**Product**
A screened Cat6 keystone coupler: an RJ45 socket at each end, wired straight through (1 to 1), so that two patch cords join at a panel.

**Who needs it and why**
Installers of office and data-centre cabling. They want ports that are fitted, and later swapped, without tools or wire termination.

**Volume and cost**
- 500,000 a year
- Factory cost of 1.20 euros or less, tested and packed

**What it must fit**
- Keystone opening of 14.8 x 19.3 to 19.6 mm in a 1.6 mm metal panel, fitted from behind
- Front face 8.1 mm ahead of the panel's front surface, level with the frame round the opening
- RJ45 plugs to IEC 60603-7, screened ones included: body 11.68 x 6.6 mm, eight contacts at 1.02 mm pitch
- At most 36 mm long, because cords bend close behind the panel
- At most 18.5 mm wide anywhere, to clear the next port

**Use**
- A latched cord holds a 50 N pull at either end, and the coupler stays in the panel
- A finger frees the coupler with less than 30 N
- 750 matings at each socket
- Indoors, -40 to +85 °C

**Electrical**
- Cat6 component class to 250 MHz; near-end crosstalk loss of at least 54 dB at 100 MHz and 46 dB at 250 MHz
- Power over Ethernet up to 57 V, with 0.5 A in every conductor at once and less than 30 °C of heating
- Screen continuous from cord to cord, and bonded to the earthed panel

**Safety**
- Plastics rated UL 94 V-0

**Open**
Construction, processes and suppliers are the designer's choice.

---

**What the opening and the plug leave over**

1. **Body of 14.5 x 16 x 32.7 mm.** The width leaves 0.15 mm a side in the 14.8 mm opening. The height leaves 3.3 mm above the body in the lowest opening, for a catch that can spring.

2. **Load cases.** A 50 N pull on the rear cord drags the coupler backward against the panel's front; a pull on the front cord drags it forward against the panel's back. Each direction needs two holding points, to share the 50 N.

**Joining sixteen contacts in 36 mm**

3. **A circuit board lies lengthwise above both sockets.** Three other layouts lose:
   - Two jacks joined by cable. The plug noses go 11.2 mm deep, so 36 - 2 x 11.2 = 13.6 mm remains for eight wires with two terminations each.
   - An upright board between the sockets. Even filling the opening it has 14.8 x 19.3 = 286 mm², against 11.5 x 30 = 345 mm² lying down, and the sockets cover both its solder sides.
   - One socket upside down. The lines then run straight, but that socket's contacts lie on the far side of the body from the board.

   With both sockets the same way up, their pin orders are mirrored, so tracks must cross. A four-layer, 0.8 mm FR4 board can do this, though its tracks aren't in the model yet, and has room for copper plates that offset the crosstalk of plugs and contacts.

4. **The height is a stack.** Above the underside come the plug room (3.55 to 10.35 mm), the springs, the board (13.4 to 14.2 mm), the roof and the screen.

**Springs that survive the highest plug**

5. **Phosphor bronze strip, 0.4 mm, gold plated.** Brass is cheaper but relaxes more under steady load at 85 °C. Gold serves the 750 matings. Each contact runs from its solder tail along a leg, round a return bend and down into the socket at 24°. It is set 4° further, so its tip presses on a slotted comb and all eight stand level.

6. **Width goes where the moment is.** The strip is 0.75 mm wide round the bend and 0.46 mm elsewhere, which gives the bend 1.6 times the section. At 1.02 mm pitch, 0.27 mm remains between neighbours there.

7. **A moulded carrier holds each set of eight.** Loose contacts would need sixteen placements into the board. Glass-filled PBT V-0 is moulded round the legs and stands the soldering. Tails alternate between rows 7.5 and 9.5 mm deep, which leaves room for pads.

**A screen in 0.9 mm of wall**

8. **Folded brass, 0.2 mm, nickel plated.** The earth fingers need a recess 12.7 mm wide, so (14.5 - 12.7) / 2 = 0.9 mm a side at most is left for screen, clearance and plastic. A zinc casting would use most of that, and still need separate spring fingers and insulation. The cost aim settles it: a progressive die makes box, fingers, panel stops and panel springs in one piece.

9. **Four fingers a socket press on the plug's shell.** A centred plug pushes each aside about 0.24 mm over a 4.4 mm length: 1.5 x 110,000 x 0.2 x 0.24 / 4.4² = 410 MPa, below the strip's 500 MPa yield. A plug pushed against one wall of the socket adds (11.9 - 11.68) / 2 = 0.11 mm, which brings the fingers on that side to about 600 MPa, so they may take a set. Before release they must be lengthened to about 5 mm, with a deeper recess.

10. **Two shields meet 15 mm behind the front.** Teeth on the front one drop into eyes in the rear one's tongues. Two floor tabs are soldered across the seam, so the screen doesn't depend on touching edges.

**Holding the panel**

11. **The latch is part of the front housing.** A steel clip would add a piece and a fitting step, against the cost aim. The arm is 10.5 mm wide, 1.2 mm thick at the root and 10 mm long. Its hook stands 1.16 mm above it, and a fixed lug reaches 1.2 mm below the body. Both bear 8.1 mm behind the face.

12. **Two louvres in the front shield stop the panel's back at 10 mm.** They stand 1 mm proud and overlap the opening's edge by at least 0.7 mm, even with the body pushed to one side.

13. **A spring in each side of the front shield earths it to the panel.** It is a strip 2 mm wide, cut free in the wall above the louvre. At the panel's back edge, 6 mm from its root, it stands 0.4 mm out. Pressed flush there, it bends to 1.5 x 110,000 x 0.2 x 0.4 / 6² = 367 MPa, and to about 410 MPa while the panel slides over it, below the 500 MPa yield. Its free end points backward, so it catches neither going in nor coming out.

14. **The housings part at 20.5 mm, not in the middle.** The latch root stands 15.5 to 19.2 mm deep, and a middle joint at 16.35 mm would cut the roof under it. Both housings are PA6 V0, which bends at latch and snaps. The rear one has two barbed arms that click into the front one.

**Making the pieces at 500,000 a year**

- **Housings:** injection moulded along the socket, with two side slides. The plug's catch faces inward, so the inner core reaches it through a passage under the socket's back wall. Draft is 0.5°, and 3° where cores meet.
- **Shields:** progressive die, from cross-shaped blanks with open corners; inside bend radius 0.2 mm.
- **Contacts:** progressive die; inside bend radius 0.8 mm, two thicknesses.
- **Carriers:** insert moulded, one design for both ends.
- **Board:** etched, drilled and routed in panels.
- **Bought in:** strip, resin, board laminate and solder. There are no screws and no glue.

**Putting it together**

1. Lay four short and four long contacts in the mould, and mould the carrier round them; two sets per coupler.
2. Fit both sets to the board, facing opposite ways, and solder sixteen tails.
3. Slide this core into the front housing from behind. The comb's pointed teeth lead the springs in.
4. Push on the rear housing until it snaps.
5. Spread the rear shield's flaps and slide it on; then spread the front shield's and slide it on, under the latch, until the teeth drop in.
6. Solder the two floor tabs.
7. Test wiring, insulation and screen on every unit.

**Check against the brief**

- **Length and width:** met; 32.7 mm of the 36 mm allowed, and 16.5 mm of 18.5 mm over the louvres.
- **Opening and panel:** met for width and panel thickness; 14.5 mm body in 14.8 mm, and 1.9 mm of room for the 1.6 mm panel. Clicking into the lowest opening is to be tested: the hook must drop 20.8 - 19.3 = 1.5 mm, and the arm's tip has only 2.3 mm of room under it. With that play, the face stands 8.1 to 8.4 mm ahead of the panel's front; the buyer is to be asked whether 0.3 mm proud of the frame is level enough.
- **Plug fit:** met; the socket is 11.9 x 6.8 mm at its tightest, for a plug of 11.68 x 6.6 mm.
- **50 N on the plug's catch:** to be tested. Two faces of about 1.1 x 0.9 mm carry 50 / 2 = 25 MPa. Where the housings join, the rear one's barbs alone would bear 50 / (2 x 3 x 0.56) = 15 MPa.
- **50 N on the panel hold:** to be tested. The cord pulls about 7 mm above the underside, so the lug takes about 32 N and the hook 18 N. In moist nylon, 18 N on the hook is estimated to lower it about 0.6 mm of its 1.16 mm, a thin reserve. A pull on the front cord puts about 50 / 2 = 25 N on each louvre, which is to be tested too.
- **Release below 30 N:** to be tested, and close. With a rigid root the tip's stiffness is 3,000 x 10.5 x 1.2³ / (4 x 10³) = 14 N/mm when dry, and the lowest opening, the hardest, asks for 2.0 to 2.4 mm at the tip, or up to about 33 N. Rocking of the root lowers the force. As the upper figures exceed both 30 N and the 2.3 mm of room, the arm must be made longer, with a deeper gap under its tip, and its hold on the panel worked out again. Pressing until the tip meets the shield strains the arm by an estimated 2.8%, which may leave a slight set.
- **750 matings:** to be tested. Estimated contact force is 1.1 to 1.6 N. The highest plug brings the inside of the bend to an estimated 650 MPa against a 690 MPa yield, a small margin.
- **Crosstalk:** missed on present estimates. Pairs 3-6 and 4-5 reach about 52 dB at 100 MHz and 43 dB at 250 MHz. The board's plates, which the model doesn't have yet, must be laid out to gain the missing 2 dB and 3 dB and trimmed on first samples, and the class measured before sale.
- **Power, 57 V and heating:** to be tested. Taken as 18 mm of 0.18 mm² strip at 0.13 µΩm, a contact has 13 milliohms, so it gives off 0.5² x 0.013 = 3 mW. The board's tracks and the touching points add to that; the tracks must be sized, and the total heating worked out against the 30 °C.
- **Screen:** to be tested, from cord to cord and to the panel. The two shields are soldered together, but each plug only touches spring fingers, which a plug pushed to one side may overbend. Louvres and latch alone wouldn't assure the panel bond: the louvres have 0.3 mm of play, and in the highest opening the latch presses the floor onto the panel's edge by only 0.04 mm, which a slight set in the latch can use up. The two panel springs press by themselves. With the body centred, each is pushed in 0.4 - 0.15 = 0.25 mm and bears with about 0.5 N; with the body against one side of the opening, the spring on the other side is still pushed in 0.4 - 0.3 = 0.1 mm. The bond is to be measured in a 19.6 mm opening after the latch has been pressed right down, and the 30 N check made with the springs in place.
- **-40 to +85 °C:** to be tested, above all for the latch and contact force.
- **V-0:** the grades are chosen for it; to be tested at the 0.6 mm socket walls and the comb's 0.42 mm teeth.
- **1.20 euros:** not costed. Folded shields, the moulded-in latch, snaps and a shared carrier serve it. Gold over the whole contact works against it. Pieces, plating, assembly, testing and packing have yet to be priced and added up.

design.py (build123d, millimetres) builds the pieces and their assembly, and ends with product, the parts list, where each made piece names the folder of its shop programs. Its other words: bodies: what moves as one, the first standing still; joins: how the copies of a body hold; flexible: thin and springy; stops: copies that meet at the end of a range; order: each copy with the way it comes from, and how far; show: about six seconds of the product at work; stands: false if it is held, hung or bolted down; mounted: what a wall, door or bench holds; part_of: the larger machine; limbs: a latch, tab or flap that bends as part of its piece; yearly: how many are made in a year; spec: the ratings, loads, sizes and flows of such a product; tools: tool points with their payload.

FILE: design.py
"""Shielded Cat6 keystone coupler: two RJ45 sockets back to back, wired 1:1 through a circuit board.

Housings, shields, carrier and contacts have y = 0 in the face of their socket and z = 0 in the body's underside.
"""
from math import cos, radians, tan

from build123d import *


# Body: keystone jack, for an opening of 14.8 x 19.3 to 19.6 in a panel of 1.6
WIDTH, LENGTH, HEIGHT = 14.5, 32.7, 16
MID = HEIGHT / 2
HOLD, PANEL_STOP = 8.1, 10  # the panel lies behind the hook and lug, and before the louvres
SEAM = 15  # where the shields meet
SHEET, BEND = 0.2, 0.2  # shield strip and its inside radius
FIT, GAP, PLAY = 0.05, 0.1, 0.15  # clearances: close or sprung shut, free, and where two pieces' tolerances add up

SPLIT = 20.5  # where they meet, so that the roof runs on behind the latch
WALL, EDGE_R, INSIDE_R = 1, 0.2, 0.3
DRAFT, SHUT_OFF = 0.5, 3  # degrees, on plastic and where two cores meet

# Socket: RJ45 jack, IEC 60603-7
JACK_W, JACK_H, FLOOR = 11.9, 6.8, 3.55
ROOF = FLOOR + JACK_H
SLOT_W, TAB_W = 6.3, 4.06  # for the plug's latch and for its tab
CHANNEL, CATCH_TOP, NOSE_TOP = 1.05, 2, 5.7
CATCH, STOP, NOSE = 2.4, 8.5, 11.2  # depths of the catch, of the plug's body and of its nose
RECESS_W, RECESS = 12.7, 5.4  # room for the earth fingers
LEAD_IN, RAMP_L, RAMP_H = 0.4, 1.2, 0.5
PITCH = 1.02
PINS = [(n - 3.5) * PITCH for n in range(8)]

# Bay for the board, and comb
END_WALL, BACK = SHEET + WALL, 9.8
BAY_W, CEILING = 11.85, 14.6
RAIL_TOP, THROAT_W, HAUNCH_W, CORING_W = 11.2, 8.4, 1.7, 1.7
COMB_SLOT, COMB_LEAD = 0.6, 0.18  # the teeth are pointed at the top and the back

# Panel latch
LATCH_W, LATCH_TIP, LATCH_ROOT, LATCH_BACK = 10.5, 5.5, 15.5, 19.2
ARM_Z, ARM_T, ARM_RISE = HEIGHT + 2.25, 1.2, 1.5  # underside and thickness at the root; degrees of its top
HOOK_TOP, HOOK_LAND, TIP_LAND = HEIGHT + 4.8, 0.4, 0.4
HEEL_R, KNEE_R, TIP_R = 1, 0.7, 0.25
RIB, POCKET, POCKET_R = 1.2, 2.2, 0.4
NIB_Y, NIB_L, NIB_OUT, NIB_H = 16.5, 1.3, 0.4, 0.4  # holds the rear shield's roof down
LATCH_FREE, LATCH_DOWN = 11.5, 13.5  # degrees: the hook clears the panel; the tip meets the roof
LUG, LUG_W, LUG_L, LUG_LAND = 1.2, 8, 1.8, 0.9

# Snap between the housings
SNAP_W, SNAP_T, SNAP_AT = 6, 1.2, 11.8
SNAP_LEAD = 0.3  # inside each arm's tip, which is bent in as it passes the box round the plug's nose
BARB, BARB_W, BARB_L, BARB_LAND = 0.6, 3, 1.7, 0.3

REAR = LENGTH - SEAM
CORNER = SHEET + BEND  # where a bend ends
RELIEF = CORNER + SHEET / 2
WALL_X = WIDTH / 2 - SHEET / 2
WINDOW = [(13, 2.95, 10.9), (7.1, 1.3, 3.5), (5, -1, 2)]  # its three steps: width, low, high
WINDOW_R = 0.25
NOTCH = 0.9  # at the rear shield's lower corners
LOUVRE_L, LOUVRE_W, LOUVRE_H = 8, 1.8, 1
FINGER_W, FINGER_Z = 2.7, (5.25, 8.65)
FINGER = [(6.6, SHEET / 2), (6.15, SHEET / 2), (5.7, 4.5), (5.8, 5.1)]  # a plug of 11.68 presses the crest aside
# A spring in each side wall, above the louvre, presses on the opening's edge and earths the shield to the panel
EARTH_W, EARTH_Z, EARTH_ROOT, EARTH_TIP, EARTH_SLOT = 2, 13.85, 3.7, PANEL_STOP + 0.2, 0.3
EARTH = [(WALL_X, EARTH_ROOT - WALL), (WALL_X, EARTH_ROOT + 2), (WALL_X + 0.45, EARTH_TIP)]

# Locks at the seam: the rear shield's tongues lap under the front shield, whose teeth drop into their eyes
LOCK_Z = (MID - 3.6, MID + 3.6)
SEAM_GAP, GAP_ENDS = 0.6, (1.3, 2)  # the gap tapers out between these distances from roof and floor
TOOTH_W, TOOTH_IN, EYE_W, EYE_L = 0.9, 0.75, 1.2, 0.6
TOOTH_Y = SEAM - SEAM_GAP + BEND + SHEET / 2
TOOTH = [(WALL_X, SEAM - WALL), (WALL_X, TOOTH_Y), (WIDTH / 2 - TOOTH_IN, TOOTH_Y)]
# A tongue's shallow slope presses on the front shield, and its steep tip leads the tooth in
TONGUE_W, TONGUE_KNEE, TONGUE_L, KNEE_IN, TIP_IN = 3, 1.3, 2.5, 0.15, 0.85
TONGUE = [(WALL_X, REAR - WALL), (WALL_X, REAR + GAP), (WALL_X - KNEE_IN, REAR + TONGUE_KNEE), (WALL_X - TIP_IN, REAR + TONGUE_L)]

# Two joggled tabs of the rear floor lie inside the front floor and are soldered there: they carry the screen across
LAP_X, LAP_W, LAP_L, JOGGLE = 6.1, 1.4, 3, 1
LAP = [(REAR - WALL, SHEET / 2), (REAR + GAP, SHEET / 2), (REAR + JOGGLE - GAP, 1.5 * SHEET), (REAR + LAP_L, 1.5 * SHEET)]

# Board and carriers
BOARD_W, BOARD_L, BOARD_T, BOARD_R, BOARD_Z = 11.5, 30, 0.8, 0.5, 13.4
BOARD_TOP = BOARD_Z + BOARD_T
TAIL_ROWS, TAIL_HOLE, TAIL_OUT = (7.5, 9.5), 0.8, 0.25
CARRIER_W, CARRIER_Y, CARRIER_Z = BAY_W - FIT, (5.5, 10.6), RAIL_TOP + GAP

# Contacts: phosphor bronze C52100 in spring temper H08, yield 690 MPa
STRIP, STRIP_BEND = 0.4, 0.8  # thickness and inside radius
BEAM_W, TURN_W, TAPER = 0.46, 0.75, (3.2, 4.5)  # wide only round the return bend, where the moment is greatest
TURN_Y, LEG_Z, LEG_ANGLE = 1.7, 13.1, 8
KINK_Y, KINK_Z, TIP_Y = 4.2, 10.7, 9.7
BEAM_ANGLE, PRELOAD = 24, 4  # degrees; the tip presses on the comb, and the lowest and highest plugs meet 1.1 and 1.6 N


def slope(run, angle=DRAFT):
    return run * tan(radians(angle))


def leg(y):
    """A point on the middle of a contact's leg."""
    return y, LEG_Z - slope(y - TURN_Y, LEG_ANGLE)


def beam(y, below=0):
    """A point on the middle of a contact's sloping beam, or so far under it."""
    return y, KINK_Z - slope(y - KINK_Y, BEAM_ANGLE) - below / cos(radians(BEAM_ANGLE))


def roof_top(y):
    """A point on a housing's roof, which is highest at the back of the latch."""
    return y, HEIGHT - SHEET - FIT - slope(abs(LATCH_BACK - y))


def drafted(width, low, high, start, end, angle=DRAFT, radius=0):
    """A block along y that has these sizes at start, and grows by the draft toward end."""
    plane = Plane((0, start, (low + high) / 2), x_dir=(1, 0, 0), z_dir=(0, end - start, 0))
    with BuildPart() as block:
        with BuildSketch(plane):
            Rectangle(width, high - low)
        extrude(amount=abs(end - start))
        draft(block.faces().filter_by(Axis.Y, reverse=True), plane, -angle)
        if radius:
            fillet(block.edges().sort_by(Axis.Y)[4:8], radius)
    return block.part


def across(outline, width):
    """An outline in y and z, extruded to both sides."""
    with BuildPart() as block:
        with BuildSketch(Plane.YZ):
            Polygon(*outline, align=None)
        extrude(amount=width / 2, both=True)
    return block.part


def folded(plane, corners, width, thickness=SHEET, radius=BEND):
    """A strip of sheet, bent along these corners of its middle."""
    with BuildPart() as strip:
        with BuildSketch(plane):
            with BuildLine():
                FilletPolyline(*corners, radius=radius + thickness / 2)
            trace(line_width=thickness)
        extrude(amount=width / 2, both=True)
    return strip.part


def plug_room():
    """The hollow that opens to the socket's face."""
    with BuildPart() as room:
        add(drafted(JACK_W, FLOOR, ROOF, STOP, 0))
        add(drafted(RECESS_W, FLOOR - slope(STOP - RECESS), ROOF + slope(STOP - RECESS), RECESS, 0))
        add(drafted(SLOT_W, CATCH_TOP, NOSE_TOP, NOSE, 0))
        add(drafted(TAB_W, CHANNEL - slope(CATCH - END_WALL), FLOOR, CATCH, 0))
    return room.part


def comb_slot():
    """A slot for a beam's tip. Its funnel leads the beam in from above and behind"""
    half, mouth = COMB_SLOT / 2, COMB_SLOT / 2 + COMB_LEAD
    top = ROOF - slope(BACK - END_WALL, SHUT_OFF)
    with BuildPart() as slot:
        with BuildSketch(Plane.XZ.offset(-BACK)):
            Polygon((0, 0), (half, 0), (half, top - COMB_LEAD), (mouth, top), (mouth, ROOF), (0, ROOF), align=None)
            mirror(about=Plane.YZ)
        extrude(amount=BACK - STOP)
        with BuildSketch():
            Polygon((-mouth, BACK), (-half, BACK - COMB_LEAD), (half, BACK - COMB_LEAD), (mouth, BACK), align=None)
        extrude(amount=ROOF)
        add(across([beam(STOP, STRIP / 2), beam(BACK, STRIP / 2), (BACK, ROOF), (STOP, ROOF)], PITCH), mode=Mode.INTERSECT)
    return slot.part


def inner_room(length):
    """The hollow that opens to the other housing"""
    def ledge(y):
        return y, CATCH_TOP + slope(y - CATCH, SHUT_OFF)

    fall, seat = slope(BACK - END_WALL), BOARD_TOP + slope(length - END_WALL)
    with BuildPart() as room:
        add(drafted(BAY_W, CHANNEL, BOARD_TOP, END_WALL, length, radius=INSIDE_R))
        add(drafted(BAY_W, BOARD_Z, BOARD_TOP, END_WALL, length))  # square at the board's edges
        # between two haunches, which hold the board down and carry the latch's outer ribs into the side walls
        add(drafted(BAY_W - 2 * HAUNCH_W, BOARD_Z, CEILING, END_WALL, length, radius=INSIDE_R))
        add(across([(length - WALL, seat - GAP), (length, seat - GAP), (length, seat + EDGE_R)], BAY_W))  # the board's lead-in
        # ledges, back wall and rails, with a passage under them to the back of the catch
        add(across([(END_WALL, 0), (CATCH, 0), ledge(CATCH), ledge(BACK), (BACK, RAIL_TOP - fall), (END_WALL, RAIL_TOP)], WIDTH), mode=Mode.SUBTRACT)
        with GridLocations(BAY_W - CORING_W, 0, 2, 1):
            add(drafted(CORING_W, CHANNEL, FLOOR - WALL, END_WALL, BACK, radius=INSIDE_R))
        # box round the plug's nose
        add(across([ledge(BACK), ledge(NOSE + WALL), (NOSE + WALL, NOSE_TOP + WALL), (BACK, NOSE_TOP + WALL)], SLOT_W + 2 * WALL), mode=Mode.SUBTRACT)
        # throat and comb for the beams
        add(drafted(THROAT_W, ROOF, BOARD_Z, END_WALL, BACK, SHUT_OFF))
        with Locations([(x, 0) for x in PINS]):
            add(comb_slot())
    return room.part


def socket(length, belly):
    """What both housings share. The underside is lowest at the depth belly, where the mould parts."""
    floor = [(y, SHEET + slope(abs(y - belly))) for y in sorted({SHEET, belly, length})]
    roof = [roof_top(y) for y in sorted({SHEET, min(LATCH_BACK, length), length}, reverse=True)]
    with BuildPart() as body:
        add(across(floor + roof, WIDTH - 2 * (SHEET + FIT)))
        fillet(body.faces().sort_by(Axis.Y)[0].edges(), BEND)
        add(plug_room(), mode=Mode.SUBTRACT)
        sill, *steps = body.faces().sort_by(Axis.Y)[0].inner_wires()[0].edges().filter_by(Axis.X).sort_by(Axis.Z)
        fillet(steps, LEAD_IN)
        chamfer(body.edges().sort_by_distance(sill.center())[0], RAMP_H, RAMP_L, reference=body.faces().sort_by(Axis.Y)[0])
        add(inner_room(length), mode=Mode.SUBTRACT)
    return body.part


def latch():
    """A ramped hook on a springy arm, which stands on a wall with three ribs."""
    def under(y, above=0):
        return y, ARM_Z + above + slope(LATCH_ROOT - y)

    def top(y):
        return y, ARM_Z + ARM_T + slope(LATCH_ROOT - y, ARM_RISE)

    foot, pocket_w, pocket_y = CEILING + WALL / 2, (LATCH_W - 3 * RIB) / 2, LATCH_ROOT + POCKET
    nib_z, nib_end = HEIGHT + FIT, NIB_Y + NIB_L
    with BuildPart() as part:
        with BuildSketch(Plane.YZ) as side:
            Polygon((LATCH_ROOT, foot), (LATCH_BACK, foot), top(LATCH_BACK), top(HOLD), (HOLD, HOOK_TOP), (HOLD - HOOK_LAND, HOOK_TOP),
                    under(LATCH_TIP, TIP_LAND), under(LATCH_TIP), under(LATCH_ROOT), align=None)
            fillet(side.vertices().sort_by_distance(top(LATCH_BACK))[0], HEEL_R)
            fillet(side.vertices().sort_by_distance(under(LATCH_ROOT))[0], KNEE_R)
            fillet(side.vertices().filter_by_position(Axis.X, 0, HOLD - HOOK_LAND), TIP_R)
        extrude(amount=LATCH_W / 2, both=True)
        fillet(part.faces().filter_by(Axis.X).edges().filter_by_position(Axis.Z, HEIGHT, HOOK_TOP), EDGE_R)
        add(across([(NIB_Y, nib_z), (nib_end - LEAD_IN, nib_z), (nib_end, nib_z + NIB_H / 2), (nib_end, nib_z + NIB_H), (NIB_Y, nib_z + NIB_H)],
                   LATCH_W + 2 * NIB_OUT))
        with GridLocations(pocket_w + RIB, 0, 2, 1):
            add(drafted(pocket_w, roof_top(pocket_y)[1], under(pocket_y)[1], pocket_y, HOLD, radius=POCKET_R), mode=Mode.SUBTRACT)
    return part.part


def make_front_housing():
    with BuildPart() as housing:
        add(socket(SPLIT, HOLD))
        add(latch())
        add(across([(HOLD - LUG_L, CORNER), (HOLD - LUG_L, 0), (HOLD - LUG_LAND, -LUG), (HOLD, -LUG), (HOLD, CORNER)], LUG_W))
        # windows for the shields' locks and for the rear housing's barbs
        with BuildSketch(Plane.YZ.offset(BAY_W / 2), Plane.YZ.offset(-WIDTH / 2)):
            with Locations([(SEAM - TONGUE_L / 2, z) for z in LOCK_Z]):
                RectangleRounded(TONGUE_L + 2 * EDGE_R, TONGUE_W + 2 * EDGE_R, EDGE_R)
            with Locations((SNAP_AT, MID)):
                RectangleRounded(BARB_L, BARB_W + 2 * EDGE_R, EDGE_R, align=(Align.MAX, Align.CENTER))
        extrude(amount=(WIDTH - BAY_W) / 2, mode=Mode.SUBTRACT)
        # windows that keep the plastic away from the soldered tabs
        with BuildSketch(Plane.YZ.offset(LATCH_W / 2), Plane.YZ.offset(-(WIDTH + LATCH_W) / 2)):
            with Locations((SEAM - LAP_L / 2, 0)):
                RectangleRounded(LAP_L + 2 * EDGE_R, 2 * (CHANNEL + INSIDE_R), EDGE_R)
        extrude(amount=WIDTH / 2, mode=Mode.SUBTRACT)
    return housing.part


def make_rear_housing():
    """The second socket, with two barbed arms"""
    end, catch = LENGTH - SPLIT, LENGTH - SNAP_AT + PLAY
    tip, flank = catch + BARB_L, BAY_W / 2 + FIT
    with BuildPart() as housing:
        with BuildSketch(Plane.XY.offset(MID)):
            Polygon((flank - SNAP_T - slope(tip - BACK), BACK), (flank + BARB, BACK), (flank + BARB, end), (flank, end),
                    (flank, tip - BARB_LAND), (flank - EDGE_R, tip), (flank - SNAP_T + SNAP_LEAD, tip),
                    (flank - SNAP_T, catch + BARB_LAND), align=None)
            mirror(about=Plane.YZ)
        extrude(amount=SNAP_W, both=True)
        add(drafted(WIDTH, MID - SNAP_W / 2, MID + SNAP_W / 2, tip, BACK), mode=Mode.INTERSECT)
        with BuildSketch(Plane.XY.offset(MID)):
            Polygon((flank, catch), (flank + BARB, catch), (flank + BARB, catch + BARB_LAND), (flank, tip - BARB_LAND), align=None)
            mirror(about=Plane.YZ)
        extrude(amount=BARB_W / 2, both=True)
        add(socket(end, end))
    return housing.part


def flaps(front):
    """Outlines of a shield's floor and roof (x, y; the right half) and of its side (y, z)."""
    edge, low, high = WIDTH / 2, SHEET + GAP, HEIGHT - SHEET - GAP
    if front:
        end, open_to, slot, lug = SEAM - FIT, SEAM - SEAM_GAP, LUG_W / 2 + PLAY, HOLD - LUG_L - PLAY
        floor = [(0, RELIEF), (edge, RELIEF), (edge, SEAM - JOGGLE), (slot, SEAM - JOGGLE), (slot, lug), (0, lug)]  # slotted to pass the lug
        roof = [(0, RELIEF), (edge, RELIEF), (edge, end), (0, end)]
        side = [(RELIEF, low), (end, low), (end, GAP_ENDS[0]), (open_to, GAP_ENDS[1]), (open_to, HEIGHT - GAP_ENDS[1]),
                (end - GAP, HEIGHT - GAP_ENDS[0]), (end - GAP, high), (RELIEF, high)]
    else:
        inset, slot, root, lug = edge - CORNER, LATCH_W / 2 + PLAY, LENGTH - LATCH_BACK - PLAY, LENGTH - HOLD - PLAY
        floor = [(0, RELIEF), (inset, RELIEF), (inset, NOTCH), (edge, NOTCH), (edge, REAR),
                 (LUG_W / 2, REAR), (LUG_W / 2, lug), (0, lug)]  # shuts the slot behind the lug
        roof = [(0, RELIEF), (edge, RELIEF), (edge, REAR), (slot, REAR), (slot, root), (0, root)]
        side = [(RELIEF, CORNER), (NOTCH, CORNER), (NOTCH, low), (REAR, low), (REAR, high), (RELIEF, high)]
    return floor, roof, side


def half_shield(front):
    """The right half of a cross-shaped blank, folded to a box: face, window, flaps and earth fingers."""
    floor, roof, side = flaps(front)
    middle = SHEET / 2
    with BuildPart() as half:
        add(folded(Plane.YZ, [(RELIEF, middle), (middle, middle), (middle, HEIGHT - middle), (RELIEF, HEIGHT - middle)], WIDTH - 2 * CORNER))
        add(folded(Plane.XY.offset(MID), [(0, middle), (WALL_X, middle), (WALL_X, RELIEF)], HEIGHT - 2 * CORNER))
        split(bisect_by=Plane.YZ)
        with BuildSketch(Plane.XZ) as window:
            for width, low, high in WINDOW:
                with Locations((0, (low + high) / 2)):
                    Rectangle(width, high - low)
            fillet(window.vertices(), WINDOW_R)
        extrude(amount=-RELIEF, mode=Mode.SUBTRACT)
        for plane, outline in ((Plane.XY, floor), (Plane.XY.offset(HEIGHT - SHEET), roof), (Plane.YZ.offset(WIDTH / 2 - SHEET), side)):
            with BuildSketch(plane):
                Polygon(*outline, align=None)
            extrude(amount=SHEET)
        for z in FINGER_Z:
            add(folded(Plane.XY.offset(z), FINGER, FINGER_W))
    return half.part


def hood():
    """The outside of the right louvre, whose open edge stops the panel."""
    with BuildPart() as part:
        with BuildSketch(Plane.XY.offset(MID)):
            Polygon((WIDTH / 2, PANEL_STOP), (WIDTH / 2 + LOUVRE_H, PANEL_STOP), (WIDTH / 2, PANEL_STOP + LOUVRE_W), align=None)
        extrude(amount=LOUVRE_L / 2, both=True)
        with BuildSketch(Plane((WIDTH / 2, PANEL_STOP, MID), x_dir=(0, 0, 1), z_dir=(0, 1, 0))):
            Trapezoid(LOUVRE_L, LOUVRE_H, 45, align=(Align.CENTER, Align.MIN))
        extrude(amount=LOUVRE_W, mode=Mode.INTERSECT)
    return part.part


def make_front_shield():
    with BuildPart() as shield:
        add(half_shield(front=True))
        add(hood())
        with Locations((-SHEET, 0)):
            add(hood(), mode=Mode.SUBTRACT)
        for z in LOCK_Z:
            add(folded(Plane.XY.offset(z), TOOTH, TOOTH_W))
        with Locations((WALL_X, EARTH_ROOT, EARTH_Z)):
            Box(WALL, EARTH_TIP + EARTH_SLOT - EARTH_ROOT, EARTH_W + 2 * EARTH_SLOT,
                align=(Align.CENTER, Align.MIN, Align.CENTER), mode=Mode.SUBTRACT)
        add(folded(Plane.XY.offset(EARTH_Z), EARTH, EARTH_W))
        mirror(about=Plane.YZ)
    return shield.part


def make_rear_shield():
    with BuildPart() as shield:
        add(half_shield(front=False))  # window and fingers as at the front
        for z in LOCK_Z:
            add(folded(Plane.XY.offset(z), TONGUE, TONGUE_W))
            with Locations((WALL_X, LENGTH - TOOTH_Y, z)):
                Box(WALL, EYE_L, EYE_W, mode=Mode.SUBTRACT)
        add(folded(Plane.YZ.offset(LAP_X), LAP, LAP_W))
        mirror(about=Plane.YZ)
    return shield.part


def contact_path(row):
    """Corners of the solder tail, the leg, the return bend and the kinked beam."""
    return [(row, BOARD_TOP + TAIL_OUT), leg(row), leg(TURN_Y), (TURN_Y, KINK_Z), beam(KINK_Y), beam(TIP_Y)]


def contact(row):
    wide, narrow = TAPER
    with BuildPart() as spring:
        add(folded(Plane.YZ, contact_path(row), TURN_W, STRIP, STRIP_BEND))
        with BuildSketch():
            Polygon((TURN_W / 2, wide), (TURN_W / 2, NOSE), (BEAM_W / 2, NOSE), (BEAM_W / 2, narrow), align=None)
            mirror(about=Plane.YZ)
        extrude(amount=HEIGHT, mode=Mode.SUBTRACT)
    return spring.part


def make_short_contact():
    """Lines 1, 3, 5 and 7"""
    return contact(TAIL_ROWS[0])


def make_long_contact():
    """Lines 2, 4, 6 and 8"""
    return contact(TAIL_ROWS[1])


def contact_row():
    """The eight contacts of one socket."""
    kinds = make_short_contact(), make_long_contact()
    return [Location((x, 0, 0)) * kinds[n % 2] for n, x in enumerate(PINS)]

def make_carrier():
    """Moulded round the legs and the bends of the tails. Its ends centre the beams on the comb"""
    front, rear = CARRIER_Y
    with BuildPart() as carrier:
        with BuildSketch(Plane.XY.offset(CARRIER_Z)) as plan:
            with Locations((0, front)):
                Rectangle(CARRIER_W, rear - front, align=(Align.CENTER, Align.MIN))
            chamfer(plan.vertices(), LEAD_IN)
        extrude(amount=BOARD_Z - CARRIER_Z)
        chamfer(carrier.faces().sort_by(Axis.Z)[0].edges(), INSIDE_R)
        add(contact_row(), mode=Mode.SUBTRACT)
    return carrier.part


def make_board():
    """Built about its middle"""
    with BuildPart() as board:
        with BuildSketch():
            RectangleRounded(BOARD_W, BOARD_L, BOARD_R)
            with Locations([(way * x, way * (TAIL_ROWS[n % 2] - LENGTH / 2)) for way in (1, -1) for n, x in enumerate(PINS)]):
                Circle(TAIL_HOLE / 2, mode=Mode.SUBTRACT)
        extrude(amount=BOARD_T)
    return board.part


if __name__ == "__main__":
    ends = front, rear = Location((0, -LENGTH / 2, LUG)), Location((0, LENGTH / 2, LUG), (0, 0, 180))
    carrier, short, long = make_carrier(), make_short_contact(), make_long_contact()
    assembly = Compound(children=[
        front * make_front_housing(),  # Front housing-1
        rear * make_rear_housing(),  # Rear housing-1
        front * make_front_shield(),  # Front shield-1
        rear * make_rear_shield(),  # Rear shield-1
        Location((0, 0, LUG + BOARD_Z)) * make_board(),  # Board-1
        *[end * carrier for end in ends],  # Carrier
        *[end * Location((x, 0, 0)) * short for end in ends for x in PINS[0::2]],  # Short contact
        *[end * Location((x, 0, 0)) * long for end in ends for x in PINS[1::2]],  # Long contact
    ])

CONTACTS = [[f"{kind} contact-{4 * end + n}" for kind in ("Short", "Long") for n in range(1, 5)] for end in (0, 1)]

product = {
    "name": "Shielded Cat6 keystone coupler",

    "yearly": 500000,
    "pieces": {
        "Front housing": {"folder": "front_housing", "material": "PA6 V0", "finish": "white plastic"},
        "Rear housing": {"folder": "rear_housing", "material": "PA6 V0", "finish": "white plastic"},
        "Front shield": {"folder": "front_shield", "material": "brass C260", "finish": "nickel", "flexible": True},
        "Rear shield": {"folder": "rear_shield", "material": "brass C260", "finish": "nickel", "flexible": True},
        "Board": {"folder": "board", "material": "FR4", "finish": "green"},
        "Carrier": {"folder": "carrier", "material": "PBT-GF30 V0", "finish": "black plastic"},
        "Short contact": {"folder": "short_contact", "material": "phosphor bronze", "finish": "gold", "flexible": True},
        "Long contact": {"folder": "long_contact", "material": "phosphor bronze", "finish": "gold", "flexible": True},
    },
    "bodies": {"body": ["Front housing-1"]},
    "joins": [
        ["Rear housing-1", "Front housing-1", "snap"],
        ["Front shield-1", "Rear shield-1", "snap"],
        ["Front shield-1", "Rear shield-1", "solder"],
        *[[f"Carrier-{n}", name, "overmould"] for n, names in enumerate(CONTACTS, 1) for name in names],
        *[[name, "Board-1", "solder"] for names in CONTACTS for name in names],
    ],
    # The latch has no hinge: its arm bends along its length, and its root rocks on the roof
    "limbs": [{"name": "latch", "of": "Front housing-1", "box": [[-LATCH_W, 0, ARM_Z - KNEE_R], [LATCH_W, LATCH_ROOT - KNEE_R, HOOK_TOP + WALL]],
               "at": [0, LATCH_ROOT - LENGTH / 2, LUG + ARM_Z + ARM_T / 2], "axis": [1, 0, 0], "range": [0, LATCH_DOWN]}],
    "stops": [{"joint": "latch", "at": LATCH_DOWN, "between": ["latch", "Front shield-1"]}],
    # The contacts are laid into the carrier's mould, one reel after the other. The floor tabs are soldered last.
    # A spreader springs the shields' flaps apart to start them
    "order": [
        *[{"group": f"insert {n}", "steps": [{"put": names[:4]}, {"put": names[4:], "from": [0, 0, 1], "travel": 8},
                                             {"put": [f"Carrier-{n}"], "from": [0, 0, 1], "travel": 5}]} for n, names in enumerate(CONTACTS, 1)],
        {"group": "core", "steps": [{"put": ["Board-1"]}, *[{"put": [f"@insert {n}"], "from": [0, 0, -1], "travel": 5} for n in (1, 2)]]},
        {"put": ["Front housing-1"]},
        {"put": ["@core"], "from": [0, 1, 0], "travel": 20},
        {"put": ["Rear housing-1"], "from": [0, 1, 0], "travel": 22},
        {"put": ["Rear shield-1"], "from": [0, 1, 0], "travel": 26},
        {"put": ["Front shield-1"], "from": [0, -1, 0], "travel": 17},
    ],
    "show": [{"move": {"latch": angle}, "seconds": seconds} for angle, seconds in ((LATCH_FREE, 2), (0, 0.5), (LATCH_DOWN, 2), (0, 1.5))],
    "stands": False,
    "mounted": ["Front housing-1", "Front shield-1"],  # by hook and lug, and by the louvres
    "part_of": "patch panel",
    "spec": {
        "size": [WIDTH + 2 * LOUVRE_H, LENGTH, LUG + HOOK_TOP],
        "grams": 8,
        "volts": 57,
        "celsius": [-40, 85],
        "amps": {"Short contact-1": 0.5, "Long contact-1": 0.5},  # Power over Ethernet, the same in every contact
        "loads": [{"on": name, "newtons": 50, "way": [0, way, 0], "at": [(SLOT_W + TAB_W) / 4, way * (LENGTH / 2 - CATCH), LUG + CATCH_TOP]}
                  for name, way in (("Front housing-1", -1), ("Rear housing-1", 1))],
        "mates": [["Front shield-1", "keystone jack"], ["Front housing-1", "RJ45 jack"], ["Rear housing-1", "RJ45 jack"]],
        # With the hook pressed down, the coupler is first tipped off its lug and then drawn out
        "swap": {"pull": [0, 1, 0], "grip": "Rear shield-1", "release": "latch", "tools": False},
    },
}
